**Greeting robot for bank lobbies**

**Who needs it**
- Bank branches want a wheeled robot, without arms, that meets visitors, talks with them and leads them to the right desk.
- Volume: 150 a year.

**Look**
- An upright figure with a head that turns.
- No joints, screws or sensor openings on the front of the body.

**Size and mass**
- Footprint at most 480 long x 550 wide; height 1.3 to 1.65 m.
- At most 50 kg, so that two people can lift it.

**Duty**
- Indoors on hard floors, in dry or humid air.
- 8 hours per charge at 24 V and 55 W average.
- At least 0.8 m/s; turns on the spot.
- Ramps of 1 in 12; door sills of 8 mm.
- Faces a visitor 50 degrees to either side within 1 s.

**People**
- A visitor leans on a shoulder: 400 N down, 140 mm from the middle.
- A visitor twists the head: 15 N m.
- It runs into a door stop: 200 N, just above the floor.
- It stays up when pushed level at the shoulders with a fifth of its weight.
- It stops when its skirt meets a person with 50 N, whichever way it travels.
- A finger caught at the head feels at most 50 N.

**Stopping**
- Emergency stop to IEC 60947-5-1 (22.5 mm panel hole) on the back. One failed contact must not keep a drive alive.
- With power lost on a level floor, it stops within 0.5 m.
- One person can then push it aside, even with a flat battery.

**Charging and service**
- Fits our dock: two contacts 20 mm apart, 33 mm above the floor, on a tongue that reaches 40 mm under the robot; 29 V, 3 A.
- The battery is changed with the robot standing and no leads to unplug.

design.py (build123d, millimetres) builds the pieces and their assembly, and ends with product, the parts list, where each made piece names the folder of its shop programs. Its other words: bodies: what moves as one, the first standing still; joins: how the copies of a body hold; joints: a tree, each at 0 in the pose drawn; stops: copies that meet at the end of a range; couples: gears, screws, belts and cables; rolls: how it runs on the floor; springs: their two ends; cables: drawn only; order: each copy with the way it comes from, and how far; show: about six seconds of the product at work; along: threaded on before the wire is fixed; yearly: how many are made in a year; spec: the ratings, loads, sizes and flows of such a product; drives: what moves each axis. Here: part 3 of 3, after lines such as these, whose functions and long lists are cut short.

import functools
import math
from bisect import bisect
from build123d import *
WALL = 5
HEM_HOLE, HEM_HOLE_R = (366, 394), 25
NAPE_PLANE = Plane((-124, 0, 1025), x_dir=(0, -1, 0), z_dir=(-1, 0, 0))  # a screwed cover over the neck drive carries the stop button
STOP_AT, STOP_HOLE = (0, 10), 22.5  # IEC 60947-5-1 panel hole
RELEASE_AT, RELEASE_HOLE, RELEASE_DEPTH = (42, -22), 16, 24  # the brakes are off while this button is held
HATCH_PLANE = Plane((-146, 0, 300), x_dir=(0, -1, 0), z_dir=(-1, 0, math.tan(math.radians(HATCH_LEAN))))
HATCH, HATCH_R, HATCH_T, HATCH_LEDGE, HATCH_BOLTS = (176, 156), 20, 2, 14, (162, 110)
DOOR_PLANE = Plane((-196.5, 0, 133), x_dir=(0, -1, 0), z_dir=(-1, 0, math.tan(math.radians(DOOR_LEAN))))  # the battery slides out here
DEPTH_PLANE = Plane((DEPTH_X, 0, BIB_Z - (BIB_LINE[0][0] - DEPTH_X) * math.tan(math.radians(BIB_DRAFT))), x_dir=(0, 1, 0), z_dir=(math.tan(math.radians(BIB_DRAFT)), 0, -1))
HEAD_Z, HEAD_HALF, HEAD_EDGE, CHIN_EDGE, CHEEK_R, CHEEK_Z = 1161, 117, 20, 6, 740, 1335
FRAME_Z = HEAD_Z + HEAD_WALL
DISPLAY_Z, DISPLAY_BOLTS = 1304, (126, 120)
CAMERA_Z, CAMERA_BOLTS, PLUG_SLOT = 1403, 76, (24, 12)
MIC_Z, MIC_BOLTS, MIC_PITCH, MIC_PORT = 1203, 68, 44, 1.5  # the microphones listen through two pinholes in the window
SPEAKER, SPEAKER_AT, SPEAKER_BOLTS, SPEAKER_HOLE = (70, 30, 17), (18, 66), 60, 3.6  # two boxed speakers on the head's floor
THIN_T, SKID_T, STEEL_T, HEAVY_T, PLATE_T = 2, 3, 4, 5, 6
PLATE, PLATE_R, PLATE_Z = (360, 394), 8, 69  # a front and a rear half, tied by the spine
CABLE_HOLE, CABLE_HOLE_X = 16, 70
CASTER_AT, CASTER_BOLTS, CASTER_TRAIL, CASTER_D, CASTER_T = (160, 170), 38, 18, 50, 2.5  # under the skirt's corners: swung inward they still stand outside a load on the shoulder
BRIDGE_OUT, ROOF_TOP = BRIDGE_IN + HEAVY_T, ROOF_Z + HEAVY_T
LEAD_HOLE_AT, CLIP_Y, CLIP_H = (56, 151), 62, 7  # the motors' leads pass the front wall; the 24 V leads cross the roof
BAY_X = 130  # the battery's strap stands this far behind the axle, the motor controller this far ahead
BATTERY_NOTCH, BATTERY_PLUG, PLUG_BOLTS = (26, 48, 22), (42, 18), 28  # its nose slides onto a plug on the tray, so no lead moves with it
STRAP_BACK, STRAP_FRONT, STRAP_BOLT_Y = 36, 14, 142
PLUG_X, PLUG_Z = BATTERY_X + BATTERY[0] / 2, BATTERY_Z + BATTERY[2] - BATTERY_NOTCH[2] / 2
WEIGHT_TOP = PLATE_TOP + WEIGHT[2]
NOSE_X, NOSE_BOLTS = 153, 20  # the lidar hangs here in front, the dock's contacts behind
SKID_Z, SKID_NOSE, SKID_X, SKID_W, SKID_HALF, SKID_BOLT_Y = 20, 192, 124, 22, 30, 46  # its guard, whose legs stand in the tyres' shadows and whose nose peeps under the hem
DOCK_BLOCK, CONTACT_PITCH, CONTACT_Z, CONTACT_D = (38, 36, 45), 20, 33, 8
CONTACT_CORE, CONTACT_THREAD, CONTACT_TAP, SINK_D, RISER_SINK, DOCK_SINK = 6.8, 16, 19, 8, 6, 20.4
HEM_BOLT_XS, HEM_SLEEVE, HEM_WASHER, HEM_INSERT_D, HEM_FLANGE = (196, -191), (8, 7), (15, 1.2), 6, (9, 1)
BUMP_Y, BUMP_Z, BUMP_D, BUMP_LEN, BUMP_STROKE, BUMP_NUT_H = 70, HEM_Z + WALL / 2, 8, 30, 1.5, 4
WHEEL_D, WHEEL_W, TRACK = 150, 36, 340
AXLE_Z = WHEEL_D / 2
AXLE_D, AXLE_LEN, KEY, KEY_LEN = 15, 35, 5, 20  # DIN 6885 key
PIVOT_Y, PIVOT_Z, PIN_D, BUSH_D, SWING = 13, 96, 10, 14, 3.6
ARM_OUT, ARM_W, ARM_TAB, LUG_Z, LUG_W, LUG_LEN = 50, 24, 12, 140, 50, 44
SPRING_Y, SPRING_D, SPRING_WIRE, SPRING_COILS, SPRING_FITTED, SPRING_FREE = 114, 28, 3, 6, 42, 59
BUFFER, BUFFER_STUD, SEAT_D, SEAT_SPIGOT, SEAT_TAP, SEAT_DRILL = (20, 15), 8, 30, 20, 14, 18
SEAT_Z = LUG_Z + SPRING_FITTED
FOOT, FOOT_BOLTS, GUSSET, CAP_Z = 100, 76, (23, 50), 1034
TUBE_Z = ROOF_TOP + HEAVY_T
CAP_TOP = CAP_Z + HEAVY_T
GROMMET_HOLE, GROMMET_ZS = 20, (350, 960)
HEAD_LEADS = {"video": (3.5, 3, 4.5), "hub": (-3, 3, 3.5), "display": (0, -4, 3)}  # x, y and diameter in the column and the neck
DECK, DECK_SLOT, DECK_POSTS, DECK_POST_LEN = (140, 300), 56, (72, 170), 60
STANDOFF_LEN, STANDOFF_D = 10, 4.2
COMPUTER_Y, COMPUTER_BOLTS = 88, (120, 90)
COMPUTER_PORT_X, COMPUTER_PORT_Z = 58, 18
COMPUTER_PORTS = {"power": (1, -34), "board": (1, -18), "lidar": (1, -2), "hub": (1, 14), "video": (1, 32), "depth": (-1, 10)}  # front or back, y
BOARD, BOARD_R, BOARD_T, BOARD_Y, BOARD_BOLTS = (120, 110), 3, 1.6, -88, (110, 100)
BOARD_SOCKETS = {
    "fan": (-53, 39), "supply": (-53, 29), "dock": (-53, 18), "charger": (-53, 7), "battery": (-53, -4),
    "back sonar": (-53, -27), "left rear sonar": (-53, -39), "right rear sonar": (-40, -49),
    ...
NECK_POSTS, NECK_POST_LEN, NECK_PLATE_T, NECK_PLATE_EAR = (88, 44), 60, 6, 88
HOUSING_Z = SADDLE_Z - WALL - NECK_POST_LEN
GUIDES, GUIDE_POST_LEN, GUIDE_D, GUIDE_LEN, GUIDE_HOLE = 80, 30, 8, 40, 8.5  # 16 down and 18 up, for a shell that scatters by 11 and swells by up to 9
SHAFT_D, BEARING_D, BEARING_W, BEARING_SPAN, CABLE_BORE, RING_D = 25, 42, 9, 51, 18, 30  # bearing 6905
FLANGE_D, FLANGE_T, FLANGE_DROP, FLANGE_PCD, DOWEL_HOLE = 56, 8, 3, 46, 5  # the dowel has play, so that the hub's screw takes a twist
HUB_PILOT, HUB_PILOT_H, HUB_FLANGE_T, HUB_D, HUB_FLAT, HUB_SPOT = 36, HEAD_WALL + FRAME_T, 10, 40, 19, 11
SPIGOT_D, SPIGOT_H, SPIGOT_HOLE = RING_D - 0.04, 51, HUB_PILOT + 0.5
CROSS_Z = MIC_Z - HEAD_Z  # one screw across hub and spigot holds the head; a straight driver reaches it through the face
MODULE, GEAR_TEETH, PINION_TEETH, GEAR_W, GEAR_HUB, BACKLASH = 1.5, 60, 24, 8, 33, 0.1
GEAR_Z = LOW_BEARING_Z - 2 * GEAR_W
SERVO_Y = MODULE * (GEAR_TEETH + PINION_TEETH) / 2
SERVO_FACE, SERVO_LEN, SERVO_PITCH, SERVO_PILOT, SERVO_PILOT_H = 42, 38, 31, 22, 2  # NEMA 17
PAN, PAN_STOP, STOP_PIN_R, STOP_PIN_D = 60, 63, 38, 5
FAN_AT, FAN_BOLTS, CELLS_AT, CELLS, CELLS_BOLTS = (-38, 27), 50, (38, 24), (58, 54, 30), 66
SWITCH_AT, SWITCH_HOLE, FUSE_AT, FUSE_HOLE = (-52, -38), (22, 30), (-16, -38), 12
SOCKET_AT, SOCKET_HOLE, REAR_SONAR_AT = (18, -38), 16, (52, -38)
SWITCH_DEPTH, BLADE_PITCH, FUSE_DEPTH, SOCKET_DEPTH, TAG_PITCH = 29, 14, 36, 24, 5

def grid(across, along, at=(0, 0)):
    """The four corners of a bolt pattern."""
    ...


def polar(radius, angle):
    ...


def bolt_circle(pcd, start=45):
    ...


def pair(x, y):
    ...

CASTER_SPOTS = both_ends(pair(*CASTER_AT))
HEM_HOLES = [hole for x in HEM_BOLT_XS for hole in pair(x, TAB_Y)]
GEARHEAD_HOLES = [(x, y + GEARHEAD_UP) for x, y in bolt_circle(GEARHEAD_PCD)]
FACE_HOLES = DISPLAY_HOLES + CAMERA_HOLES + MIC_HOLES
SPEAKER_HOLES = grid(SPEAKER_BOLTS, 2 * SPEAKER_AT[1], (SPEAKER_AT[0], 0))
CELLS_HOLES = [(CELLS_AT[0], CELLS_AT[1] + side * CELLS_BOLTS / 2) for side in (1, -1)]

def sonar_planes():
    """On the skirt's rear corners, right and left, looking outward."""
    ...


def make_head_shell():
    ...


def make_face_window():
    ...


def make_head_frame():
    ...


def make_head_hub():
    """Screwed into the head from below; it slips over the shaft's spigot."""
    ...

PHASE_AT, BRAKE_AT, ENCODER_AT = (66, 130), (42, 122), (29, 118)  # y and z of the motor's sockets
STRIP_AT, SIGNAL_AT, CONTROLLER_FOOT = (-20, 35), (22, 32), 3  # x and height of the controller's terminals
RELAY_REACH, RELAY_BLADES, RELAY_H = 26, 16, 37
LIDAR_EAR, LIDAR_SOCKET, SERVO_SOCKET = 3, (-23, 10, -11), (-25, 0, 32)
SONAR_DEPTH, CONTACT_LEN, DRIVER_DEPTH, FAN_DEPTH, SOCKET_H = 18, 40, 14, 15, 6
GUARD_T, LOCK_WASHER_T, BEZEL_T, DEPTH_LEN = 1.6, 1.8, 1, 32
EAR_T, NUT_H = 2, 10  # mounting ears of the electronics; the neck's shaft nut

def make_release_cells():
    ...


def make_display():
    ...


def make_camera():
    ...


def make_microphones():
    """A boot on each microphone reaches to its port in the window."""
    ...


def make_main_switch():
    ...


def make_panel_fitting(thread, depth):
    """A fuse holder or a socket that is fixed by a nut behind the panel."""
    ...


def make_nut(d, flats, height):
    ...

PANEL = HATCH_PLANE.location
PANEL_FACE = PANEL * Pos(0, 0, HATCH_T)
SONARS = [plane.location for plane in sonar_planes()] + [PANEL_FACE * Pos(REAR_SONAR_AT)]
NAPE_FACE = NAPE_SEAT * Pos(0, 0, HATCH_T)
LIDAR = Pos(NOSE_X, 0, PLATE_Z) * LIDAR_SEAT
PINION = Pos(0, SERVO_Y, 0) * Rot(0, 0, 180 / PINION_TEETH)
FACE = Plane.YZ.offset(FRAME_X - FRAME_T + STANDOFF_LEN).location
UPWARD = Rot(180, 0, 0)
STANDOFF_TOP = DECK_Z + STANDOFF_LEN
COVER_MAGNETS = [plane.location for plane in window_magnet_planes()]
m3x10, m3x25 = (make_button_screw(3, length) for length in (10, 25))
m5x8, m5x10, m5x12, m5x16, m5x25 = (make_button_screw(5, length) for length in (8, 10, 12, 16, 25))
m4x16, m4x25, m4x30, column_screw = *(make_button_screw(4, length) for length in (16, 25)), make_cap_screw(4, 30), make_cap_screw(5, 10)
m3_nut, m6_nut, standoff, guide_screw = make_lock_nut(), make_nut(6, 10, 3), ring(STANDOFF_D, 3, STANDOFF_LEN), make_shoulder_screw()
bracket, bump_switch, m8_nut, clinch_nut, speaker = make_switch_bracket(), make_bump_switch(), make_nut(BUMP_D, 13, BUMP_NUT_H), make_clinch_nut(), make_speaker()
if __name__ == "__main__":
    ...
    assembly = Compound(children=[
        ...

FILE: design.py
        *[PANEL * Pos(x, y, -FAN_DEPTH - GUARD_T) * UPWARD * m3_nut for x, y in grid(FAN_BOLTS, FAN_BOLTS, FAN_AT)],  # Fan nut
        PANEL * Pos(CELLS_AT) * make_release_cells(),  # Release cells-1
        *[PANEL_FACE * Pos(spot) * m3x10 for spot in CELLS_HOLES],  # Holder screw
        *[PANEL * Pos(x, y, -EAR_T) * UPWARD * m3_nut for x, y in CELLS_HOLES],  # Holder nut
        PANEL_FACE * Pos(SWITCH_AT) * make_main_switch(),  # Main switch-1
        PANEL_FACE * Pos(FUSE_AT) * make_panel_fitting(FUSE_HOLE, FUSE_DEPTH),  # Fuse holder-1
        PANEL * Pos(FUSE_AT) * UPWARD * make_nut(FUSE_HOLE, 18, 6),  # Fuse holder nut-1
        PANEL_FACE * Pos(SOCKET_AT) * make_panel_fitting(SOCKET_HOLE, SOCKET_DEPTH),  # Charge socket-1
        PANEL * Pos(SOCKET_AT) * UPWARD * make_nut(SOCKET_HOLE, 24, 8),  # Socket nut-1
        Location((0, 0, 0)) * make_head_shell(),  # Head shell-1
        *[Location((x, y, FRAME_Z)) * speaker for x, y in pair(*SPEAKER_AT)],  # Speaker
        *[Location((x, y, HEAD_Z)) * UPWARD * m3x10 for x, y in SPEAKER_HOLES],  # Speaker screw
        Location((0, 0, FRAME_Z)) * make_head_frame(),  # Head frame-1
        Location((0, 0, HEAD_Z)) * make_head_hub(),  # Head hub-1
        *[Location((x, y, HEAD_Z)) * UPWARD * m4x16 for x, y in bolt_circle(FLANGE_PCD)],  # Head screw
        Location((HUB_FLAT, 0, HEAD_Z + CROSS_Z), (0, 90, 0)) * m5x10,  # Hub screw-1
        *[FACE * Pos(y, z, -STANDOFF_LEN) * standoff for y, z in FACE_HOLES],  # Frame standoff
        FACE * Pos(0, DISPLAY_Z) * make_display(),  # Display-1
        FACE * Pos(0, CAMERA_Z) * make_camera(),  # Camera-1
        FACE * Pos(0, MIC_Z) * make_microphones(),  # Microphone array-1
        *[FACE * Pos(y, z, EAR_T) * m3x10 for y, z in FACE_HOLES],  # Face screw
        Location((0, 0, 0)) * make_face_window(),  # Face window-1
    ])


# ---- The product


def copies(name, count, first=1):
    return [f"{name}-{k}" for k in range(first, first + count)]


def made(name, material, finish, **more):
    return {name: {"folder": name.lower().replace(" ", "_"), "material": material, "finish": finish, **more}}


def thread(male, d, pitch, start, end):
    return {"male": male, "d": d, "pitch": pitch, "from": list(start), "to": list(end)}


def put(names, way=None, travel=30):
    names = [names] if isinstance(names, str) else names
    return {"put": names, "from": list(way), "travel": travel} if way else {"put": names}


WHITE, TEAL, BLUE, COAT = "#f4f2ee paint", "#5fadb0 paint", "#3a93b9 paint", "dark grey paint"
STEEL, SHEET_ALU, BAR_ALU = "mild steel S235", "aluminium 5052-H32", "aluminium 6061-T6"
GEARMOTOR = "brushless geared motor 24 V 60 W 3000 rpm, 25:1, 80 mm frame, with encoder and spring-applied brake 0.08 N m, 24 V 3 W"
SERVO = "closed-loop stepper servo NEMA 17, 12 V 0.8 A, 0.2 N m holding, with driver, absolute encoder and serial bus, 42 x 42 x 38"
CASTER = "swivel castor 50 mm, polyurethane tread, offset 18, plate 50 x 50, 69 high, 40 kg"
WHEEL = "drive wheel 150 x 36, rubber on aluminium, keyed bore 15"
BEARING = "ball bearing 6905-2RS 25 x 42 x 9"
STOP = "emergency stop button 22 mm, latching, two normally closed contacts 24 V 3 A"
FASTENERS = {  # screws into tapped metal take medium threadlocker
    "ISO7380 M3x10": ["Board screw", "Face screw", "Lidar screw", "Computer screw", "Speaker screw", "Servo screw", "Holder screw"],
    "ISO7380 M3x25": ["Fan screw"],
    "ISO7380 M4x8": ["Deck screw", "Panel screw", "Door screw", "Cover screw", "Guard screw", "Plug screw", "Clamp screw", "Riser screw"],
    "ISO7380 M4x12": ["Saddle screw"],
    "ISO7380 M4x16": ["Head screw"],
    "ISO7380 M4x25": ["Controller screw"],
    "ISO7380 M5x8": ["Caster screw"],
    "ISO7380 M5x10": ["Tab screw", "Strap screw", "Hub screw"],
    "ISO7380 M5x12": ["Wheel screw", "Bridge screw", "Spine screw", "Bracket screw"],
    "ISO7380 M5x16": ["Housing screw", "Hem screw"],
    "ISO7380 M5x25": ["Relay screw"],
    "ISO7380 M6x12": ["Gearmotor screw"],
    "ISO7380 M6x16": ["Seat screw"],
    "ISO4026 M3x6": ["Pinion screw"],
    "ISO4762 M4x30": ["Block screw"],
    "ISO4762 M5x10": ["Column screw"],
    "ISO10511 M3": ["Fan nut", "Holder nut"],
    "ISO4035 M6": ["Buffer nut"],
    "ISO4035 M8": ["Switch nut"],
    "ISO4035 M12x1": ["Fuse holder nut"],
    "ISO4035 M16x1": ["Socket nut", "Button nut"],
    "CLINCH M4": ["Strap nut"],
    "ISO2338 3x16": ["Head dowel"],
    "DIN6799 8": ["Pin clip"],
    "INSERT M4x5": ["Panel insert", "Door insert", "Cover insert"],
    "STANDOFF M3x10": ["Deck standoff", "Frame standoff"],
    "MAGNET 5x3": ["Shell magnet"],
    "MAGNET 4x1": ["Cover magnet"],
    "FOOT 10x3": ["Droop pad"],
}


def unit(name, finish, grams, *threads, **more):
    return {"bought": name, "finish": finish, "grams": grams, **({"threads": list(threads)} if threads else {}), **more}


pieces = {
    **made("Body shell", "PA6", WHITE),

    **made("Head shell", "PA6", TEAL),
    **made("Left side panel", "ABS", BLUE),
    **made("Right side panel", "ABS", BLUE),
    **made("Left panel tape", "foam", "white foam"),  # double-sided acrylic foam tape
    **made("Right panel tape", "foam", "white foam"),
    **made("Face window", "acrylic", "#262321 plastic"),
    **made("Service panel", SHEET_ALU, WHITE),
    **made("Battery door", SHEET_ALU, WHITE),
    **made("Neck cover", SHEET_ALU, WHITE),
    **made("Base plate", STEEL, COAT),
    **made("Spine", STEEL, COAT),
    **made("Shell tab", STEEL, WHITE),
    **made("Switch bracket", STEEL, COAT),
    **made("Lidar guard", STEEL, COAT),
    **made("Counterweight", STEEL, "zinc steel"),
    **made("Motor bridge", STEEL, COAT),
    **made("Swing plate", STEEL, "zinc steel"),
    **made("Swing arm", STEEL, "zinc steel"),
    **made("Cross tube", STEEL, "zinc steel"),
    **made("Pivot pin", "stainless steel 303", "stainless steel"),
    **made("Pivot bush", "phosphor bronze", "bronze"),
    **made("Spring", "spring steel", "zinc steel"),
    **made("Spring seat", BAR_ALU, "aluminium"),
    **made("Battery tray", STEEL, COAT),
    **made("Battery strap", STEEL, COAT),
    **made("Battery clamp", STEEL, COAT),
    **made("Battery pad", "foam", "black foam"),
    **made("Lidar riser", BAR_ALU, "aluminium"),
    **made("Contact block", "acetal (POM)", "black plastic"),
    **made("Column foot", STEEL, COAT),
    **made("Column tube", STEEL, COAT),
    **made("Column gusset", STEEL, COAT),
    **made("Column cap", STEEL, COAT),
    **made("Deck", SHEET_ALU, "aluminium"),
    **made("Control board", "FR4", "green plastic"),
    **made("Neck plate", BAR_ALU, "aluminium"),
    **made("Neck housing", BAR_ALU, "aluminium"),
    **made("Neck shaft", BAR_ALU, "aluminium"),
    **made("Bearing spacer", BAR_ALU, "aluminium"),
    **made("Head hub", BAR_ALU, "aluminium"),
    **made("Pan gear", BAR_ALU, "aluminium"),
    **made("Pan pinion", "brass C360", "brass"),  # runs greased
    **made("Head frame", SHEET_ALU, "black paint"),
    "Gearmotor": unit(GEARMOTOR, "#24408e paint", 2150, *(thread(False, 6, 1, (x, y, 0), (x, y, -12)) for x, y in GEARHEAD_HOLES)),
    "Gearmotor shaft": unit(GEARMOTOR, "steel", 150, thread(False, 5, 0.8, (0, 0, AXLE_LEN), (0, 0, AXLE_LEN - 13))),
    "Wheel hub": unit(WHEEL, "black paint", 310, material="aluminium"),
    "Tyre": unit(WHEEL, "black rubber", 250, material="rubber"),
    "Wheel key": unit("parallel key DIN 6885 A 5 x 5 x 20", "steel", 4),
    "Wheel washer": unit("shaft end washer 5.3 x 20 x 1.5", "zinc steel", 3),
    "Lock washer": unit("wedge-locking washer pair 5.4 x 9 x 1.8", "zinc steel", 0.5),
    "Caster plate": unit(CASTER, "black paint", 60),
    "Caster fork": unit(CASTER, "black paint", 65),
    "Caster wheel": unit(CASTER, "black plastic", 35),
    "Buffer": unit("rubber buffer 20 x 15 with M6 stud", "black rubber", 10, thread(True, 6, 1, (0, 0, 0), (0, 0, -BUFFER_STUD)), material="rubber"),
    "Battery": unit("lithium iron phosphate battery 24 V 20 Ah, slide-in, with protection board, thermistor, 30 A fuse, charge port, sunk contacts and handle", "#3c9a4a plastic", 4700),
    "Battery plug": unit("blind-mate battery connector, three poles 30 A, floating 2 mm each way", "black plastic", 40, *(thread(False, 4, 0.7, (x, y, 0), (x, y, 8)) for x, y in pair(0, PLUG_BOLTS / 2))),
    "Release cells": unit("battery holder with three alkaline 9 V blocks 6LR61 in series", "black plastic", 165),
    "Release button": unit("push button switch 16 mm, momentary, normally open, 36 V 2 A", "chrome", 14, thread(True, RELEASE_HOLE, 1, (0, 0, 0), (0, 0, -13))),
    "Bump switch": unit("sprung plunger limit switch M8, normally closed, 24 V 20 mA, stroke 1.5, 12 N at rest, opens after 0.5 at 15 N", "stainless steel", 10, thread(True, BUMP_D, 1.25, (0, 0, -BUMP_STROKE), (0, 0, -BUMP_LEN))),
    "Glide": unit("self-adhesive PTFE-faced glide 16 x 10 x 1.5", "white plastic", 0.5),
    "Hem insert": unit("flanged knurled brass insert M5 x 5, flange 9 x 1", "brass", 0.8, thread(False, 5, 0.8, (0, 0, 0), (0, 0, WALL + HEM_FLANGE[1])), material="brass"),
    "Hem sleeve": unit("spacer sleeve 5.3 x 8 x 7", "zinc steel", 1.5),
    "Hem washer": unit("large washer ISO 7093 5.3 x 15 x 1.2", "zinc steel", 1.5),
    "Motor controller": unit("two-channel brushless motor controller 24 V, 2 x 10 A", "black paint", 320),
    "Stop relay": unit("power relay 24 V coil, 40 A contact, with bracket", "black plastic", 40),
    "Lidar": unit("lidar sensor 360 degrees 25 m, 5 V 1.5 W", "black plastic", 46),
    "Sonar": unit("ultrasonic sensor 40 kHz 1.5 m, 5 V 0.05 W", WHITE, 8),
    "Sonar sleeve": unit("rubber sleeve 14 x 18 for a panel hole", "white rubber", 2, material="rubber"),
    "Depth sensor": unit("time-of-flight depth sensor, 8 x 8 zones, 60 x 60 degrees, 3.5 m, snap-in 12 mm, USB 5 V 0.5 W", "black plastic", 8),
    "Dock contact": unit("sprung charging contact M8, gold plated, 10 A", "brass", 14, thread(True, CONTACT_D, 1.25, (0, 0, 0), (0, 0, -CONTACT_THREAD)), material="brass"),
    "Computer": unit("fanless computer 12 V 20 W with wireless network", "dark grey paint", 720),
    "Grommet": unit("rubber grommet 16 x 20 x 2", "black rubber", 1, material="rubber"),
    "Spine grommet": unit("rubber grommet 12 x 16 x 6", "black rubber", 1, material="rubber"),
    "Bridge grommet": unit("rubber grommet 16 x 20 x 5", "black rubber", 1, material="rubber"),
    "Cable grip": unit("slit rubber grommet for three cables, 20 x 5", "black rubber", 3, material="rubber"),
    "Cable clip": unit("self-adhesive tie base 19 x 19 with its cable tie", "white plastic", 1),
    "Deck post": unit("hexagon spacer M4 x 60, male and female", "zinc steel", 18, thread(True, 4, 0.7, (0, 0, 0), (0, 0, -6)), thread(False, 4, 0.7, (0, 0, DECK_POST_LEN), (0, 0, DECK_POST_LEN - 12))),
    "Neck post": unit("hexagon spacer M4 x 60, male and female", "zinc steel", 18, thread(True, 4, 0.7, (0, 0, 0), (0, 0, -6)), thread(False, 4, 0.7, (0, 0, NECK_POST_LEN), (0, 0, NECK_POST_LEN - 12))),
    "Guide post": unit("hexagon spacer M6 x 30, male and female", "zinc steel", 19, thread(True, 6, 1, (0, 0, 0), (0, 0, -8)), thread(False, 6, 1, (0, 0, GUIDE_POST_LEN), (0, 0, GUIDE_POST_LEN - 12))),
    "Guide screw": unit("shoulder screw ISO 7379 8 x 40, M6", "blackened steel", 23, thread(True, 6, 1, (0, 0, 0), (0, 0, -11))),
    "Neck bearing inner": unit(BEARING, "steel", 17),
    "Neck bearing outer": unit(BEARING, "steel", 25),
    "Gear key": unit("parallel key DIN 6885 A 4 x 4 x 10", "steel", 1),
    "Stop pin": unit("hardened dowel pin ISO 8734 5 x 16", "steel", 2.5),
    "Shaft nut": unit("self-locking shaft nut GUK M25 x 1.5", "zinc steel", 40, thread(False, SHAFT_D, 1.5, (0, 0, 0), (0, 0, NUT_H))),
    "Pan servo": unit(SERVO, "black paint", 170, *(thread(False, 3, 0.5, (x, y, 0), (x, y, 5)) for x, y in grid(SERVO_PITCH, SERVO_PITCH))),
    "Servo shaft": unit(SERVO, "steel", 40),
    "Stop button": unit(STOP, "red plastic", 30, thread(True, 22, 1, (0, 0, 0), (0, 0, -20))),
    "Stop contacts": unit(STOP, "black plastic", 35, thread(False, 22, 1, (0, 0, 0), (0, 0, -18))),
    "Fan": unit("fan 60 x 15, 12 V 1 W", "black plastic", 35),
    "Fan guard": unit("wire finger guard 60 x 60", "chrome", 8),
    "Speaker": unit("loudspeaker in a closed box 70 x 30 x 17, 4 ohm 3 W", "black plastic", 30, *(thread(False, 3, 0.5, (side * SPEAKER_BOLTS / 2, 0, 0), (side * SPEAKER_BOLTS / 2, 0, 8)) for side in (1, -1))),
    "Main switch": unit("rocker switch 24 V 30 A, snap-in 22 x 30", "black plastic", 14),
    "Fuse holder": unit("panel fuse holder 16 A with a slow 15 A fuse", "black plastic", 12, thread(True, FUSE_HOLE, 1, (0, 0, 0), (0, 0, -13))),
    "Charge socket": unit("charge socket GX16, two poles, 7 A", "chrome", 14, thread(True, SOCKET_HOLE, 1, (0, 0, 0), (0, 0, -13))),
    "Display": unit("display 8 inch 800 x 1280 with micro HDMI driver, stereo amplifier and USB hub, 12 V 6 W", "black plastic", 260),
    "Camera": unit("colour and depth camera 2 megapixel, USB 5 V 1.5 W", "black plastic", 30),
    "Microphone array": unit("microphone array, USB 5 V 0.3 W", "green plastic", 8),
    **{name: {"bought": size} for size, names in FASTENERS.items() for name in names},
}

UP, DOWN, AHEAD, ASTERN = (0, 0, 1), (0, 0, -1), (1, 0, 0), (-1, 0, 0)
OUT_OF_PANEL, INTO_PANEL = tuple(HATCH_PLANE.z_dir), tuple(-HATCH_PLANE.z_dir)
OUT_OF_DOOR = tuple(DOOR_PLANE.z_dir)
HANDS = [(1, "left", 1), (2, "right", -1)]


def drive_steps(n, side):
    out, within = (0, side, 0), (0, -side, 0)
    return [
        put(f"Swing plate-{n}"),
        put(copies("Swing arm", 2, 2 * n - 1), within),
        put(f"Cross tube-{n}", UP),
        put(f"Pivot bush-{2 * n - 1}", (side, 0, 0)),
        put(f"Pivot bush-{2 * n}", (-side, 0, 0)),
        put(f"Buffer-{n}", UP),
        put(f"Buffer nut-{n}", DOWN),
        put([f"Gearmotor-{n}", f"Gearmotor shaft-{n}"], DOWN, 110),
        put(copies("Gearmotor screw", 4, 4 * n - 3), out),
        put(f"Wheel key-{n}", (-side, 0, 0), 60),
        put([f"Wheel hub-{n}", f"Tyre-{n}"], out, 50),
        put(f"Wheel washer-{n}", out),
        put(f"Lock washer-{n}", out),
        put(f"Wheel screw-{n}", out),
    ]


def magnet_steps(name, way):
    return [put(f"{name}-{n}", Plane(place).z_dir * way, 10) for n, place in enumerate(COVER_MAGNETS, 1)]


def bumper_steps(n):
    """The switch is screwed in until its plunger just holds the hem forward, and the nut locks it."""
    return [put(f"Switch bracket-{n}"), put(f"Bump switch-{n}", ASTERN, 40), put(f"Switch nut-{n}", ASTERN, 60)]


def half_steps(half):
    """What the front and the rear half of the chassis both carry."""
    corners = (2 * half - 1, 2 * half)
    return [
        put(f"Base plate-{half}"),
        *[put([f"Caster plate-{n}", f"Caster fork-{n}", f"Caster wheel-{n}"], DOWN) for n in corners],
        put(copies("Caster screw", 8, 8 * half - 7), DOWN, 80),
        put(copies("Shell tab", 2, 2 * half - 1), DOWN, 80),
        put(copies("Glide", 4, 4 * half - 3), UP),
        put(copies("Tab screw", 4, 4 * half - 3), DOWN, 80),
        put([f"Droop pad-{half}", f"Droop pad-{5 - half}"], UP),
    ]


order = [  # built on a stand that holds the bridge; the battery goes in last through its door, and is changed there with the robot on the floor
    put("Motor bridge-1"),
    put(copies("Bridge grommet", 2), AHEAD),
    put(copies("Cable clip", 2), UP),
    put(copies("Spring seat", 2), DOWN, 140),
    put(copies("Seat screw", 2), UP),
    put(copies("Spring", 2), DOWN, 140),
    *[step for n, hand, side in HANDS for step in ({"group": f"{hand} drive", "steps": drive_steps(n, side)}, put(f"@{hand} drive", DOWN, 160))],
    put(copies("Pivot pin", 2), AHEAD, 130),
    put(copies("Pin clip", 4), UP, 110),
    {"group": "spine", "steps": [put("Spine-1"), put(copies("Spine grommet", 2), UP)]},
    put("@spine", DOWN, 80),
    put(copies("Spine screw", 4), DOWN, 80),
    {"group": "front half", "steps": [
        *half_steps(1),
        put("Lidar riser-1", DOWN, 80),
        put(copies("Riser screw", 2), DOWN, 80),
        put("Lidar-1", DOWN, 80),
        put(copies("Lidar screw", 2), DOWN, 80),
        put("Lidar guard-1", DOWN, 80),
        put(copies("Guard screw", 2), DOWN, 80),
        put("Counterweight-1", UP),
        put("Motor controller-1", UP),
        put(copies("Controller screw", 4), UP, 50),
        put(copies("Stop relay", 2), UP),
        put(copies("Relay screw", 2), UP, 50),
    ]},
    put("@front half", DOWN, 120),
    put(copies("Bridge screw", 4), DOWN, 80),
    {"group": "rear half", "steps": [
        *half_steps(2),
        {"group": "dock", "steps": [put("Contact block-1"), put(copies("Dock contact", 2), ASTERN, 45)]},
        put("@dock", DOWN, 80),
        put(copies("Block screw", 2), DOWN, 80),
    ]},
    put("@rear half", DOWN, 120),
    put(copies("Bridge screw", 4, 5), DOWN, 80),
    {"group": "tray", "steps": [put("Battery tray-1"), put("Battery plug-1", UP), put(copies("Plug screw", 2), AHEAD)]},
    put("@tray", UP, 130),
    {"group": "strap", "steps": [put("Battery strap-1"), put(copies("Strap nut", 2), AHEAD, 60)]},
    put("@strap", UP, 130),
    put(copies("Strap screw", 2), UP, 130),
    {"group": "column", "steps": [
        put("Column foot-1"),
        put("Column tube-1", UP),
        *[put(f"Column gusset-{k + 1}", (*polar(1, 90 * k), 0)) for k in range(4)],
        put("Column cap-1", UP),
    ]},
    put("@column", UP, 40),
    *[put(copies("Grommet", 2, 2 * n - 1), (0, side, 0)) for n, _, side in HANDS],
    put("Cable grip-1", UP),
    put(copies("Column screw", 4), UP, 60),
    put(copies("Deck post", 4), UP),
    {"group": "deck", "steps": [put("Deck-1"), put(copies("Deck standoff", 8), DOWN)]},
    put("@deck", ASTERN, 120),
    put(copies("Deck screw", 4), UP),
    put("Computer-1", UP, 20),
    put(copies("Computer screw", 4), UP, 50),
    put("Control board-1", UP),
    put(copies("Board screw", 4), UP),
    put(copies("Guide post", 4), UP),
    {"group": "neck", "steps": [
        put("Neck housing-1"),
        put(["Neck bearing outer-1", "Neck bearing inner-1"], DOWN),
        put("Bearing spacer-1", UP, 70),
        put(["Neck bearing outer-2", "Neck bearing inner-2"], UP),
        put("Neck shaft-1", UP, 110),
        put("Head dowel-1", UP),
        put("Gear key-1", AHEAD, 40),
        put("Neck plate-1", DOWN, 40),
        put(copies("Housing screw", 4), DOWN, 50),
        put(["Pan servo-1", "Servo shaft-1"], UP, 80),
        put(copies("Servo screw", 4), DOWN),
        {"group": "gear", "steps": [put("Pan gear-1"), put("Stop pin-1", UP)]},
        put("@gear", DOWN, 40),
        put("Shaft nut-1", DOWN),
        put("Pan pinion-1", DOWN, 40),
        put("Pinion screw-1", Plane(PINION).y_dir),
        put(copies("Neck post", 4), UP),
    ]},
    put("@neck", UP, 40),
    put(copies("Guide screw", 4), UP, 130),
    {"group": "body", "steps": [
        put("Body shell-1"),
        *[{"put": [f"Hem insert-{n}"], "path": [[0, 0, 10], [-x / 4, 0, 0], [0, 0, -40]]} for n, (x, _) in enumerate(HEM_HOLES, 1)],
        put(copies("Panel insert", 4), OUT_OF_PANEL),
        put(copies("Cover insert", 4), ASTERN),
        put(copies("Door insert", 4), OUT_OF_DOOR),
        put("Depth sensor-1", DEPTH_PLANE.z_dir, 40),
    ]},
    put("@body", UP, 1200),
    *[put(copies(name, 4), DOWN, 50) for name in ("Hem sleeve", "Hem washer", "Hem screw")],
    *[step for n, hand, _ in HANDS for step in ({"group": f"{hand} bumper", "steps": bumper_steps(n)}, {"put": [f"@{hand} bumper"], "path": [[-3, 0, 0], [0, 0, -80]]})],
    put(copies("Bracket screw", 4), DOWN, 80),
    put(copies("Saddle screw", 4), UP, 90),
    *[put(f"{name}-{n}", plane.z_dir) for n, plane in enumerate(sonar_planes(), 1) for name in ("Sonar sleeve", "Sonar")],
    {"group": "service panel", "steps": [
        put("Service panel-1"),
        put("Fan-1", INTO_PANEL),
        put("Fan guard-1", INTO_PANEL),
        put(copies("Fan screw", 4), OUT_OF_PANEL),
        put(copies("Fan nut", 4), INTO_PANEL),
        put("Release cells-1", INTO_PANEL),
        put(copies("Holder screw", 2), OUT_OF_PANEL),
        put(copies("Holder nut", 2), INTO_PANEL, 40),
        put(["Main switch-1", "Fuse holder-1", "Charge socket-1", "Sonar sleeve-3"], OUT_OF_PANEL, 45),
        put(["Fuse holder nut-1", "Socket nut-1", "Sonar-3"], INTO_PANEL, 45),
    ]},
    *[step for n, hand, side in HANDS for step in (
        {"group": f"{hand} cover", "steps": [put(f"{hand.capitalize()} side panel-1"), put(f"{hand.capitalize()} panel tape-1", (0, -side, 0), 80)]}, put(f"@{hand} cover", (0, side, 0), 80))],
    {"group": "neck cover", "steps": [
        put("Neck cover-1"),
        put("Release button-1", ASTERN),
        put("Button nut-1", AHEAD),
        put("Stop button-1", ASTERN),
        put("Stop contacts-1", AHEAD),
    ]},
    put("@neck cover", ASTERN, 70),
    put(copies("Cover screw", 4), ASTERN),
    {"group": "head shell", "steps": [
        put("Head shell-1"),
        *magnet_steps("Shell magnet", 1),
        *[{"put": [f"Speaker-{n}"], "path": [[0, -side * 40, 120], [150, 0, 0]]} for n, _, side in HANDS],
        put(copies("Speaker screw", 4), DOWN),
        {"group": "face frame", "steps": [put("Head frame-1"), put(copies("Frame standoff", 8), ASTERN)]},
        {"put": ["@face frame"], "path": [[0, 0, 30], [150, 0, 0]]},
        {"put": ["Head hub-1"], "path": [[0, 0, 100], [150, 0, 0]]},
        put(copies("Head screw", 4), DOWN),
    ]},
    put("@head shell", UP, 100),
    put("Hub screw-1", AHEAD, 90),
    put(["Display-1", "Camera-1", "Microphone array-1"], AHEAD, 70),
    put(copies("Face screw", 8), AHEAD, 50),
    {"group": "window", "steps": [put("Face window-1"), *magnet_steps("Cover magnet", -1)]},
    put("@window", AHEAD, 40),
    put("Battery-1", ASTERN, 160),
    {"group": "clamp", "steps": [put("Battery clamp-1"), put(copies("Battery pad", 2), AHEAD)]},
    put("@clamp", ASTERN, 50),
    put(copies("Clamp screw", 2), ASTERN, 50),
    put("Battery door-1", OUT_OF_DOOR),
    put(copies("Door screw", 4), OUT_OF_DOOR),
    put("@service panel", OUT_OF_PANEL, 60),
    put(copies("Panel screw", 4), OUT_OF_PANEL),
]

bodies = {
    "frame": ["Base plate-1"],
    **{f"{hand} swing": [f"Swing plate-{n}", f"Gearmotor-{n}", f"Buffer-{n}", f"Buffer nut-{n}", f"Cross tube-{n}", *copies("Swing arm", 2, 2 * n - 1), *copies("Pivot bush", 2, 2 * n - 1), *copies("Gearmotor screw", 4, 4 * n - 3)] for n, hand, _ in HANDS},
    **{f"{hand} wheel": [f"{name}-{n}" for name in ("Gearmotor shaft", "Wheel key", "Wheel hub", "Tyre", "Wheel washer", "Lock washer", "Wheel screw")] for n, hand, _ in HANDS},
    **{f"caster {n}": [f"Caster fork-{n}"] for n in range(1, 5)},
    **{f"caster wheel {n}": [f"Caster wheel-{n}"] for n in range(1, 5)},
    "pinion": ["Servo shaft-1", "Pan pinion-1", "Pinion screw-1"],
    "head": ["Neck shaft-1", *copies("Neck bearing inner", 2), "Bearing spacer-1", "Head dowel-1", "Gear key-1", "Pan gear-1", "Stop pin-1", "Shaft nut-1",
             "Head shell-1", "Head frame-1", "Head hub-1", *copies("Head screw", 4), "Hub screw-1", *copies("Frame standoff", 8), "Display-1", "Camera-1", "Microphone array-1",
             *copies("Face screw", 8), "Face window-1", *copies("Shell magnet", 6), *copies("Cover magnet", 6), *copies("Speaker", 2), *copies("Speaker screw", 4)],
}

joins = [
    *[["Column tube-1", other, "weld"] for other in ("Column foot-1", "Column cap-1")],  # MIG fillets
    *[[gusset, other, "weld"] for gusset in copies("Column gusset", 4) for other in ("Column tube-1", "Column foot-1")],
    *[[f"Swing arm-{n}", f"{other}-{(n + 1) // 2}", "weld"] for n in range(1, 5) for other in ("Swing plate", "Cross tube")],
    *[[f"Pivot bush-{n}", f"Swing arm-{n}", "press"] for n in range(1, 5)],
    *[[f"Droop pad-{n}", f"Base plate-{half}", "glue"] for half in (1, 2) for n in (half, 5 - half)],
    *[[clip, "Motor bridge-1", "glue"] for clip in copies("Cable clip", 2)],
    *[[pad, "Battery clamp-1", "glue"] for pad in copies("Battery pad", 2)],
    *[[nut, "Battery strap-1", "press"] for nut in copies("Strap nut", 2)],
    *[[f"Glide-{n}", f"Shell tab-{(n + 1) // 2}", "glue"] for n in range(1, 9)],
    *[[f"{hand} panel tape-1", other, "glue"] for hand in ("Left", "Right") for other in (f"{hand} side panel-1", "Body shell-1")],  # on the primed floor of the recess
    *[[f"Sonar sleeve-{n}", holder, "press"] for n, holder in enumerate(2 * ["Body shell-1"] + ["Service panel-1"], 1)],
    *[[f"Sonar-{n}", f"Sonar sleeve-{n}", "press"] for n in range(1, 4)],
    *[[grommet, "Column tube-1", "snap"] for grommet in copies("Grommet", 4)],
    *[[grommet, "Spine-1", "snap"] for grommet in copies("Spine grommet", 2)],
    *[[grommet, "Motor bridge-1", "snap"] for grommet in copies("Bridge grommet", 2)],
    ["Cable grip-1", "Column cap-1", "snap"],
    *[[standoff, "Deck-1", "press"] for standoff in copies("Deck standoff", 8)],  # self-clinching
    *[[standoff, "Head frame-1", "press"] for standoff in copies("Frame standoff", 8)],
    *[[insert, "Body shell-1", "press"] for insert in copies("Hem insert", 4)],
    *[[insert, "Body shell-1", "press"] for insert in copies("Panel insert", 4) + copies("Door insert", 4) + copies("Cover insert", 4)],
    *[[bearing, "Neck housing-1", "press"] for bearing in copies("Neck bearing outer", 2)],
    ["Depth sensor-1", "Body shell-1", "snap"],
    ["Head dowel-1", "Neck shaft-1", "press"],
    ["Stop pin-1", "Pan gear-1", "press"],
    ["Main switch-1", "Service panel-1", "snap"],
    *[join for n in range(1, 7) for join in (
        ["Head shell-1", f"Shell magnet-{n}", "glue"], ["Face window-1", f"Cover magnet-{n}", "glue"], [f"Cover magnet-{n}", f"Shell magnet-{n}", "magnet"])],  # the window lies flush; a suction cup lifts it off
]

joints = [
    *[{"name": f"{hand} suspension", "type": "hinge", "on": "frame", "moves": f"{hand} swing", "at": [0, side * PIVOT_Y, PIVOT_Z], "axis": [side, 0, 0], "range": [-SWING, SWING], "holds_by": "load"} for _, hand, side in HANDS],  # spring and floor hold it in the middle
    *[{"name": f"{hand} wheel", "type": "hinge", "on": f"{hand} swing", "moves": f"{hand} wheel", "at": [0, side * TRACK / 2, AXLE_Z], "axis": [0, 1, 0]} for _, hand, side in HANDS],
    *[{"name": f"caster {n}", "type": "hinge", "on": "frame", "moves": f"caster {n}", "at": [x, y, PLATE_Z - 9], "axis": [0, 0, 1]} for n, (x, y) in enumerate(CASTER_SPOTS, 1)],
    *[{"name": f"caster wheel {n}", "type": "hinge", "on": f"caster {n}", "moves": f"caster wheel {n}", "at": [x - CASTER_TRAIL, y, CASTER_D / 2], "axis": [0, 1, 0]} for n, (x, y) in enumerate(CASTER_SPOTS, 1)],
    {"name": "head pan", "type": "hinge", "on": "frame", "moves": "head", "at": [0, 0, HEAD_Z], "axis": [0, 0, 1], "range": [-PAN, PAN]},  # the stop pin ends it 3 degrees further on
    {"name": "pinion", "type": "hinge", "on": "frame", "moves": "pinion", "at": [0, SERVO_Y, GEAR_Z], "axis": [0, 0, 1]},
]

# The harness, all
BEND = 4  # bend radius, in diameters
RED, BLACK, GREY, YELLOW = "red plastic", "black plastic", "grey plastic", "yellow plastic"
PAIR = [(-1, RED), (1, BLACK)]
BATTERY_LEAD_X, BATTERY_LEAD_Z = PLUG_X - BATTERY_NOTCH[0] / 2, PLUG_Z + BATTERY_PLUG[1] / 2
STRIP_X, STRIP_Z, SIGNAL_X, SIGNAL_Z = BAY_X + STRIP_AT[0], WEIGHT_TOP + STRIP_AT[1], BAY_X + SIGNAL_AT[0], WEIGHT_TOP + SIGNAL_AT[1]
LOW_HOLE, HIGH_HOLE = GROMMET_ZS
DRIVER_X, FACE_SOCKET_X = FACE.position.X - DRIVER_DEPTH, FACE.position.X - SOCKET_H
LIDAR_PLUG, SERVO_PLUG = (LIDAR * Pos(LIDAR_SOCKET)).position, Vector(0, SERVO_Y, HOUSING_Z) + SERVO_SOCKET
STOP_Z = NAPE_PLANE.origin.Z + STOP_AT[1]
FUSE_LOOP_Y, SWITCH_LOOP_Y, LOOP_Z = 66, 124, 400  # slack: the service panel comes out 80 to its blades, then folds down on the leads of fan and cells


def cable(d, finish, *way):
    """Runs straight from point to point and rounds each corner. A point is on the frame unless it names its body."""
    owners = [p[0] if isinstance(p[0], str) else "frame" for p in way]
    spots = [Vector(p[1] if isinstance(p[0], str) else p) for p in way]
    ways = [(b - a).normalized() for a, b in zip(spots, spots[1:])]
    through = [(owners[0], spots[0], ways[0])]
    for owner, spot, before, after in zip(owners[1:], spots[1:], ways, ways[1:]):
        lead = max(BEND * d * math.tan(math.radians(before.get_angle(after)) / 2), d)
        through += [(owner, spot - before * lead, before), (owner, spot + after * lead, after)]
    through.append((owners[-1], spots[-1], ways[-1]))
    return {"d": d, "finish": finish, "through": [[owner, [round(v, 2) for v in spot], [round(v, 3) for v in way]] for owner, spot, way in through]}


def on(body, *points):
    return [(body, point) for point in points]


def behind_panel(at, depth, straight, across=0, up=0):
    """A terminal on the service panel, and the corner that its lead runs to."""
    return [tuple((PANEL_FACE * Pos(at[0] + across, at[1] + up, -z)).position) for z in (depth, depth + straight)]


def down_to_board(name, z, shift=0, across=0):
    x, y = BOARD_SOCKETS[name]
    return [(x + across, BOARD_Y + y + shift, level) for level in (z, STANDOFF_TOP + BOARD_T)]


def into_computer(name, straight, shift=0):
    way, y = COMPUTER_PORTS[name]
    return [(way * x, COMPUTER_Y + y + shift, STANDOFF_TOP + COMPUTER_PORT_Z) for x in (COMPUTER_PORT_X + straight, COMPUTER_PORT_X)]


def off_battery(y, z):
    return [(BATTERY_LEAD_X, y, level) for level in (BATTERY_LEAD_Z, z)]


def off_relay(side, i, j, z, shift=0):
    """A blade of the left or the right relay: i is 1 in front; j is -1 for the contact, 1 for the coil."""
    return [(BAY_X + i * RELAY_BLADES / 2 + shift, side * (STRAP_BOLT_Y - RELAY_REACH + j * RELAY_BLADES / 2), level) for level in (WEIGHT_TOP + RELAY_H, z)]


def down_to_strip(y, z):
    return [(STRIP_X, y, z), (STRIP_X, y, STRIP_Z)]


def behind(place, depth, straight):
    """The socket of a sensor in the shell, and the corner that its lead runs to."""
    return [tuple((place * Pos(0, 0, -z)).position) for z in (depth, depth + straight)]


def over_the_roof(side):
    return [(x, side * CLIP_Y, ROOF_TOP + CLIP_H) for x in (-30, 76)]


def head_lead(name, finish, lane, z, *way):
    """Up the column to the grip in its cap, through the hollow shaft, where it twists, and in a loop, which gives as the neck slides, to the display's driver."""
    x, y, d = HEAD_LEADS[name]
    loop = [(x, y, HEAD_Z + SPIGOT_H + 14), (x - 40, lane, DISPLAY_Z - 44), (x - 40, lane, z), (DRIVER_X, lane, z)]
    return cable(d, finish, *way, (x, y, LOW_HOLE), (x, y, CAP_TOP), *on("head", *loop))


def motor_leads(hand, side):
    (phase_y, phase_z), (brake_y, brake_z), (encoder_y, encoder_z), (y, z) = PHASE_AT, BRAKE_AT, ENCODER_AT, LEAD_HOLE_AT
    lane = 91 + 3 * side
    return [
        cable(5, BLACK, *on(f"{hand} swing", (0, side * phase_y, phase_z), (0, side * phase_y, z + 2)), *[(x, side * (y + 3.5), z + 2) for x in (40, 76)], *down_to_strip(side * 36, z + 2)),
        cable(3.5, GREY, *on(f"{hand} swing", (0, side * encoder_y, encoder_z), (0, side * encoder_y, 142)), *[(x, side * (y - 2), z - 4) for x in (36, 72)],
              (92, side * 20, 142), (SIGNAL_X, side * 20, 142), (SIGNAL_X, side * 20, SIGNAL_Z)),
        cable(3, YELLOW, *on(f"{hand} swing", (0, side * brake_y, brake_z), (0, side * brake_y, z + 4)), *[(x, side * (y - 3.5), z + 4) for x in (36, 72)],
              (lane, side * 44, 184), (lane, -132, 236 + 4 * side), (lane - 8, -136, 300 + 4 * side), *down_to_board(f"{hand} brake", 300 + 4 * side)),
    ]


# Rails
#   24 V, 15 A: battery, fuse, main switch; through both stop relays in series to the motor controller (2 x 10 A), and to the control board (5 A fuse)
#   12 V, 3 A: control board, for computer 1.7 A, display with speakers 0.5 A and fan 0.1 A
#   12 V, 3 A: control board, for the pan servo alone, 0.8 A; its converter is fed through the first stop relay and a 2 A fuse, damped by 47 uF, and enabled through the second stop contact
#   5 V, 3 A: control board, for its Nano and the sonars; the computer's USB feeds lidar and depth sensor, the display's hub the camera and the microphones
#   29 V, 3 A: dock contacts or charge socket, through a diode each and a 5 A fuse on the control board, to the battery's charge port
#   27 V, 0.3 A: three 9 V blocks, through a 0.5 A fuse, the release button and a diode, to the brakes alone
# Drivers and inputs, each lead with a keyed plug; on the control board a plug fits only sockets with the same pins
#   wheel motors, 3.8 A rated and 7.6 A peak: the controller's two channels, by the phase cables; it ramps at 0.5 m/s2 and trips after 0.3 s over the rated 4.3 N m, while the tyres grip to 5.3
#   wheel brakes, 0.13 A each: a transistor on the control board, fed through the first stop contact and a diode, by the brake cables; unpowered they stop it from full speed in 0.36 m
#   release button: frees the brakes while it is held, also with the stop pressed, the main switch off or the battery flat or out; it can't feed a drive
#   two bump switches, normally closed: a pin of the Nano each, by their two-core leads; when one opens the Nano stops the wheels, sets the brakes and then only lets it back off
#   wheel encoders: the controller's signal sockets, by the encoder cables; the controller takes its orders from the Nano, by the serial cable
#   pan servo and its encoder: the Nano, by the bus cable; the Nano takes its orders from the computer, by the link cable
#   stop button: each contact feeds one relay's coil and alone cuts all three drives; the brakes set and the computer stays on; the Nano's watchdog drops the relays too, and holds them off until staff reset it
#   precharge: 47 ohms and a diode lie across the second relay, which closes last, so the controller's capacitors can't feed the servo; by the same pair the Nano sees a welded contact, and then won't start
#   depth sensor: the computer, by its USB lead; it sees steps down and seats that overhang, ahead of the skirt
#   three sonars, which watch astern: a pin of the Nano each, by their own leads; fan: the 12 V rail, by its pair; two speakers: the display's amplifier, by their pairs
cables = [
    # 24 V, 2.5 mm2
    cable(3.5, RED, *off_battery(13, 196), (-96, FUSE_LOOP_Y, 196), (-116, FUSE_LOOP_Y, 218), (-111, 13, 218), *behind_panel(FUSE_AT, FUSE_DEPTH, 18, TAG_PITCH / 2)[::-1]),
    cable(3.5, RED, *behind_panel(FUSE_AT, FUSE_DEPTH, 16, -TAG_PITCH / 2), *behind_panel(SWITCH_AT, SWITCH_DEPTH, 23, up=BLADE_PITCH / 2)[::-1]),
    cable(3.5, RED, *behind_panel(SWITCH_AT, SWITCH_DEPTH, 18, -1.5, -BLADE_PITCH / 2), (-106, SWITCH_LOOP_Y, 228), (-74, SWITCH_LOOP_Y, 208), (-66, CLIP_Y, ROOF_TOP + CLIP_H),
          *over_the_roof(1), *off_relay(1, -1, -1, 176)[::-1]),
    cable(3.5, RED, *off_relay(1, 1, -1, 172), *off_relay(-1, 1, -1, 172, -1.5)[::-1]),
    cable(3.5, RED, *off_relay(-1, -1, -1, 166, 1.5), (123.5, -6, 166), *down_to_strip(12, 150)),
    cable(3.5, BLACK, *off_battery(-13, ROOF_TOP + CLIP_H), (BATTERY_LEAD_X, -CLIP_Y, ROOF_TOP + CLIP_H), *over_the_roof(-1), *down_to_strip(-12, 176)),
    # 24 V, 1.3 mm2: the bond of minus to the column's foot, the feed of the control board, and the precharge, whose pin 1 lies between the relays and pin 2 behind them
    cable(2.5, BLACK, *down_to_strip(-24, 236)[::-1], *[(FOOT_BOLTS / 2 + 3, -FOOT_BOLTS / 2, z) for z in (236, TUBE_Z + 5)]),
    cable(2.5, RED, *behind_panel(SWITCH_AT, SWITCH_DEPTH, 40, 1.7, -BLADE_PITCH / 2), (-80, 20, 290), *down_to_board("supply", 296, -2)),
    cable(2.5, BLACK, *off_battery(4, 270), (-84, -57, 286), *down_to_board("supply", 286, 2)),
    *[cable(2.5, RED, *off_relay(-1, i, -1, 146, 1.5 * i), (BAY_X + 9.5 * i, -108, 196), (104 + 2 * i, -146 + 2 * i, 250), (90, -143 + 2 * i, 312 + 2 * i), *down_to_board("precharge", 312 + 2 * i, across=-2 * i - 2)) for i in (1, -1)],
    # Charging
    *[cable(2.5, finish, (CONTACT_LEN - NOSE_X - DOCK_BLOCK[0] / 2, side * CONTACT_PITCH / 2, CONTACT_Z), (-100, side * CONTACT_PITCH / 2, CONTACT_Z), (4 - CABLE_HOLE_X, side * 1.5, 40),
            (4 - CABLE_HOLE_X, side * 1.5, 188 + 2 * side), (side * 2 - 76, side * 2 - 72, 216 + 2 * side), (-80, side * 2 - 70, 302), *down_to_board("dock", 302, side * 2)) for side, finish in PAIR],
    *[cable(2.5, finish, *behind_panel(SOCKET_AT, SOCKET_DEPTH, 20 + 2 * side, -side * TAG_PITCH / 2), (-108 + side * 2, side * 2 - 81, 250), (-100, side * 2 - 81, 308), *down_to_board("charger", 308, side * 2))
      for side, finish in PAIR],
    cable(4.5, GREY, *off_battery(-4, 226), (-92, -92, 236), (-92, -92, 300), *down_to_board("battery", 300)),
    # Stop circuit: a pair to each coil, and a two-core lead to each of the button's contacts
    *[cable(2, YELLOW, *off_relay(1, i, 1, 214 + 2 * i), (102, 110, 214 + 2 * i), (102 - 1.5 * i, 1.25 * i - 62, 214 + 2 * i), (84, 1.25 * i - 62, 292),
            *down_to_board("relay", 292, 1.25 * i)) for i in (1, -1)],
    *[cable(2, YELLOW, *off_relay(-1, i, 1, 180), (100 + 1.5 * i, -154, 236), (76, -148 + 1.5 * i, 286), (24, -147 + 1.5 * i, 288 - 1.5 * i),
            *down_to_board("second relay", 288 - 1.5 * i, across=1.25 * i)) for i in (1, -1)],
    *[cable(2.5, YELLOW, (-95, 4 * i, STOP_Z - 20), (-95, 4 * i, 980), (-50, -52, HIGH_HOLE + 2 * i), (-4.5, -52, HIGH_HOLE + 2 * i), (-4.5, 2 * i - 10, HIGH_HOLE + 2 * i),
            (-4.5, 2 * i - 10, LOW_HOLE - 2 * i), (-4.5, 2 * i - 41, LOW_HOLE - 2 * i), (-14 + 2.5 * i, -41, 300), *down_to_board("stop", 280, across=2.5 * i)) for i in (1, -1)],
    # Brake release, with the cells' plus on pin 2 and their minus on pin 3, and bumper
    cable(2.5, YELLOW, *behind(NAPE_FACE * Pos(RELEASE_AT), RELEASE_DEPTH, 24), (-44, -70, 980), (3, -62, HIGH_HOLE), (3, -12, HIGH_HOLE), (1, -15, 420), (1, -15, LOW_HOLE + 5), (1, -36, LOW_HOLE + 5), (20, -41, LOW_HOLE + 5),
          *down_to_board("release", LOW_HOLE - 20)),
    *[cable(1.6, finish, *behind_panel(CELLS_AT, HATCH_T + CELLS[2], 12, 22 - 1.25 * side), (-76, -103.5 + 1.25 * side, LOOP_Z), *down_to_board("cells", LOOP_Z, 1.25 * side)) for side, finish in PAIR],
    *[cable(2.5, GREY, *[(x, side * BUMP_Y, BUMP_Z) for x in (HEM_HOLE[0] / 2 - BUMP_LEN, 92)], *[(CABLE_HOLE_X, side * 3.5, z) for z in (BUMP_Z, 170)],
            (82, side * 3 - 10, 240), (96 + 2 * side, side * 5 - 116, 262), (92, side * 5.5 - 117.5, 284), *down_to_board(f"{hand} bumper", 284)) for _, hand, side in HANDS],
    # Drives
    *[lead for _, hand, side in HANDS for lead in motor_leads(hand, side)],
    cable(3, GREY, (SIGNAL_X, 0, SIGNAL_Z), (SIGNAL_X, 0, 190), (112, -99.5, 220), (104, -99.5, 266), (86, -99.5, 296), *down_to_board("motors", 296)),
    cable(3.5, GREY, tuple(SERVO_PLUG), (-64, SERVO_Y, SERVO_PLUG.Z), (-64, SERVO_Y, 1000), (-30, 70, HIGH_HOLE - 3), (0, 46, HIGH_HOLE - 3), (0, 13, HIGH_HOLE - 3), (13, 12, 880), (13, -6, 500),
          (4.5, -8, 420), (4.5, -8, LOW_HOLE), (4.5, -42, LOW_HOLE), *down_to_board("servo", 300)),
    # Computer
    cable(3, BLACK, *down_to_board("computer", 316)[::-1], (76, -40, 316), (76, COMPUTER_Y - 34, 316), *into_computer("power", 18)),
    cable(3, GREY, *down_to_board("link", 326)[::-1], (88, -30, 326), (88, COMPUTER_Y - 18, 314), *into_computer("board", 30)),
    cable(3, GREY, tuple(LIDAR_PLUG), tuple(LIDAR_PLUG - (15, 0, 0)), (CABLE_HOLE_X, 0, LIDAR_PLUG.Z), (CABLE_HOLE_X, 0, 200), (92, COMPUTER_Y - 40, 250), *into_computer("lidar", 40)),

    cable(3, GREY, *behind(DEPTH_PLANE.location, DEPTH_LEN, 24), (50, 70, 1000), (0, 60, HIGH_HOLE + 4), (0, 9, HIGH_HOLE + 4), (-12, 10, 880), (0, 12, 420), (0, 12, LOW_HOLE + 5), (0, 50, LOW_HOLE + 5),
          (-76, COMPUTER_Y + 10, 330), *into_computer("depth", 18)),
    *[cable(1.6, finish, *behind_panel(FAN_AT, HATCH_T + FAN_DEPTH, 30, 28, 1.5 * side - 18), (-76, -49 + 1.25 * side, LOOP_Z), *down_to_board("fan", LOOP_Z, 1.25 * side)) for side, finish in PAIR],
    # Head
    head_lead("video", BLACK, 12, DISPLAY_Z - 12, *into_computer("video", 26)[::-1], (84, COMPUTER_Y + 26, 326), (3.5, 70, LOW_HOLE)),
    head_lead("hub", GREY, 0, DISPLAY_Z + 4, *into_computer("hub", 18)[::-1], (76, COMPUTER_Y + 14, 318), (-3, 96, 330), (-3, 60, LOW_HOLE)),
    head_lead("display", RED, -12, DISPLAY_Z + 20, *down_to_board("display", LOW_HOLE)[::-1]),
    cable(3, GREY, *on("head", (FACE_SOCKET_X, 0, CAMERA_Z - 2), (32, 0, CAMERA_Z - 2), (32, 0, DISPLAY_Z + 36), (DRIVER_X, 0, DISPLAY_Z + 36))),
    cable(4, GREY, *on("head", (FACE_SOCKET_X, 0, MIC_Z), (36, 0, MIC_Z), (32, -20, DISPLAY_Z - 40), (DRIVER_X, -20, DISPLAY_Z - 40))),
    *[cable(1.6, finish, *on("head", *[(2 * i, side * SPEAKER_AT[1], z) for z in (FRAME_Z + SPEAKER[2], DISPLAY_Z - 60)], *[(x, side * 28, DISPLAY_Z - 26 - 2 * i) for x in (24, DRIVER_X)]))
      for side in (1, -1) for i, finish in PAIR],
    # Sonars, with slack to be plugged outside the skirt
    cable(2.5, GREY, *behind_panel(REAR_SONAR_AT, SONAR_DEPTH, 20), (-120, -100, 250), (-96, -115, 312), *down_to_board("back sonar", 312)),
    cable(2.5, GREY, *behind(SONARS[0], SONAR_DEPTH, 30), (-120, -156, 200), (-82, -140, 240), (-78, -137, 288), *down_to_board("right rear sonar", 296)),
    cable(2.5, GREY, *behind(SONARS[1], SONAR_DEPTH, 30), (-130, 140, 222), (-130, -110, 222), (-84, -127, 246), (-80, -127, 286), *down_to_board("left rear sonar", 286)),
]

product = {
    "name": "Bank lobby greeting robot",
    "yearly": 150,
    "pieces": pieces,
    "bodies": bodies,
    "joins": joins,
    "joints": joints,
    "stops": [stop for n, hand, _ in HANDS for stop in (
        {"joint": f"{hand} suspension", "at": SWING, "between": [f"Buffer-{n}", f"Spring seat-{n}"]},
        {"joint": f"{hand} suspension", "at": -SWING, "between": [f"Swing arm-{2 * n}", f"Droop pad-{2 * n}"]})],
    "couples": [{"follows": "pinion", "drive": "head pan", "ratio": -GEAR_TEETH / PINION_TEETH, "between": ["Pan pinion-1", "Pan gear-1"]}],
    "springs": [{"copy": f"Spring-{n}", "from": [f"{hand} swing", [0, side * SPRING_Y, LUG_Z]], "to": ["frame", [0, side * SPRING_Y, SEAT_Z]]} for n, hand, side in HANDS],
    "drives": [
        *[{"joint": f"{hand} wheel", "by": [f"Gearmotor-{n}", f"Gearmotor shaft-{n}"], "rated": 4.3, "peak": 8.6, "speed": 720, "brake": True} for n, hand, _ in HANDS],
        {"joint": "head pan", "by": ["Pan servo-1", "Servo shaft-1"], "rated": 0.38, "peak": 0.48, "speed": 90},  # a stepper has no more than this: 15 to 30 N on a finger between cheek and shoulder, and a hand turns it back
    ],
    "rolls": {"along": [1, 0, 0], "wheels": [*[[f"{hand} wheel", f"Tyre-{n}"] for n, hand, _ in HANDS], *[[f"caster wheel {n}", f"Caster wheel-{n}"] for n in range(1, 5)]]},
    "cables": cables,
    "order": order,
    "show": [
        {"move": {"head pan": 50}, "seconds": 0.9},
        {"move": {"head pan": -50}, "seconds": 1.4},
        {"move": {"roll": 600, "head pan": 0}, "seconds": 1.5},
        {"move": {"head pan": -35}, "light": True, "seconds": 1},
        {"move": {"roll": 1100, "head pan": 0}, "seconds": 1.4},
    ],
    "spec": {
        "size": [424, 486, 1493], "grams": 38000,
        "volts": 24, "watts": 55, "run_hours": 8,
        "loads": [
            {"on": "Body shell-1", "newtons": 400, "way": list(DOWN), "at": [0, 140, 1230]},  # a visitor leans on a shoulder
            {"joint": "head pan", "newton_metres": 15},  # or twists the head against its stop
            {"on": "Lidar guard-1", "newtons": 200, "way": list(ASTERN), "at": [SKID_NOSE, 0, SKID_Z + SKID_T / 2]},  # it runs into a door stop
        ],
    },
}
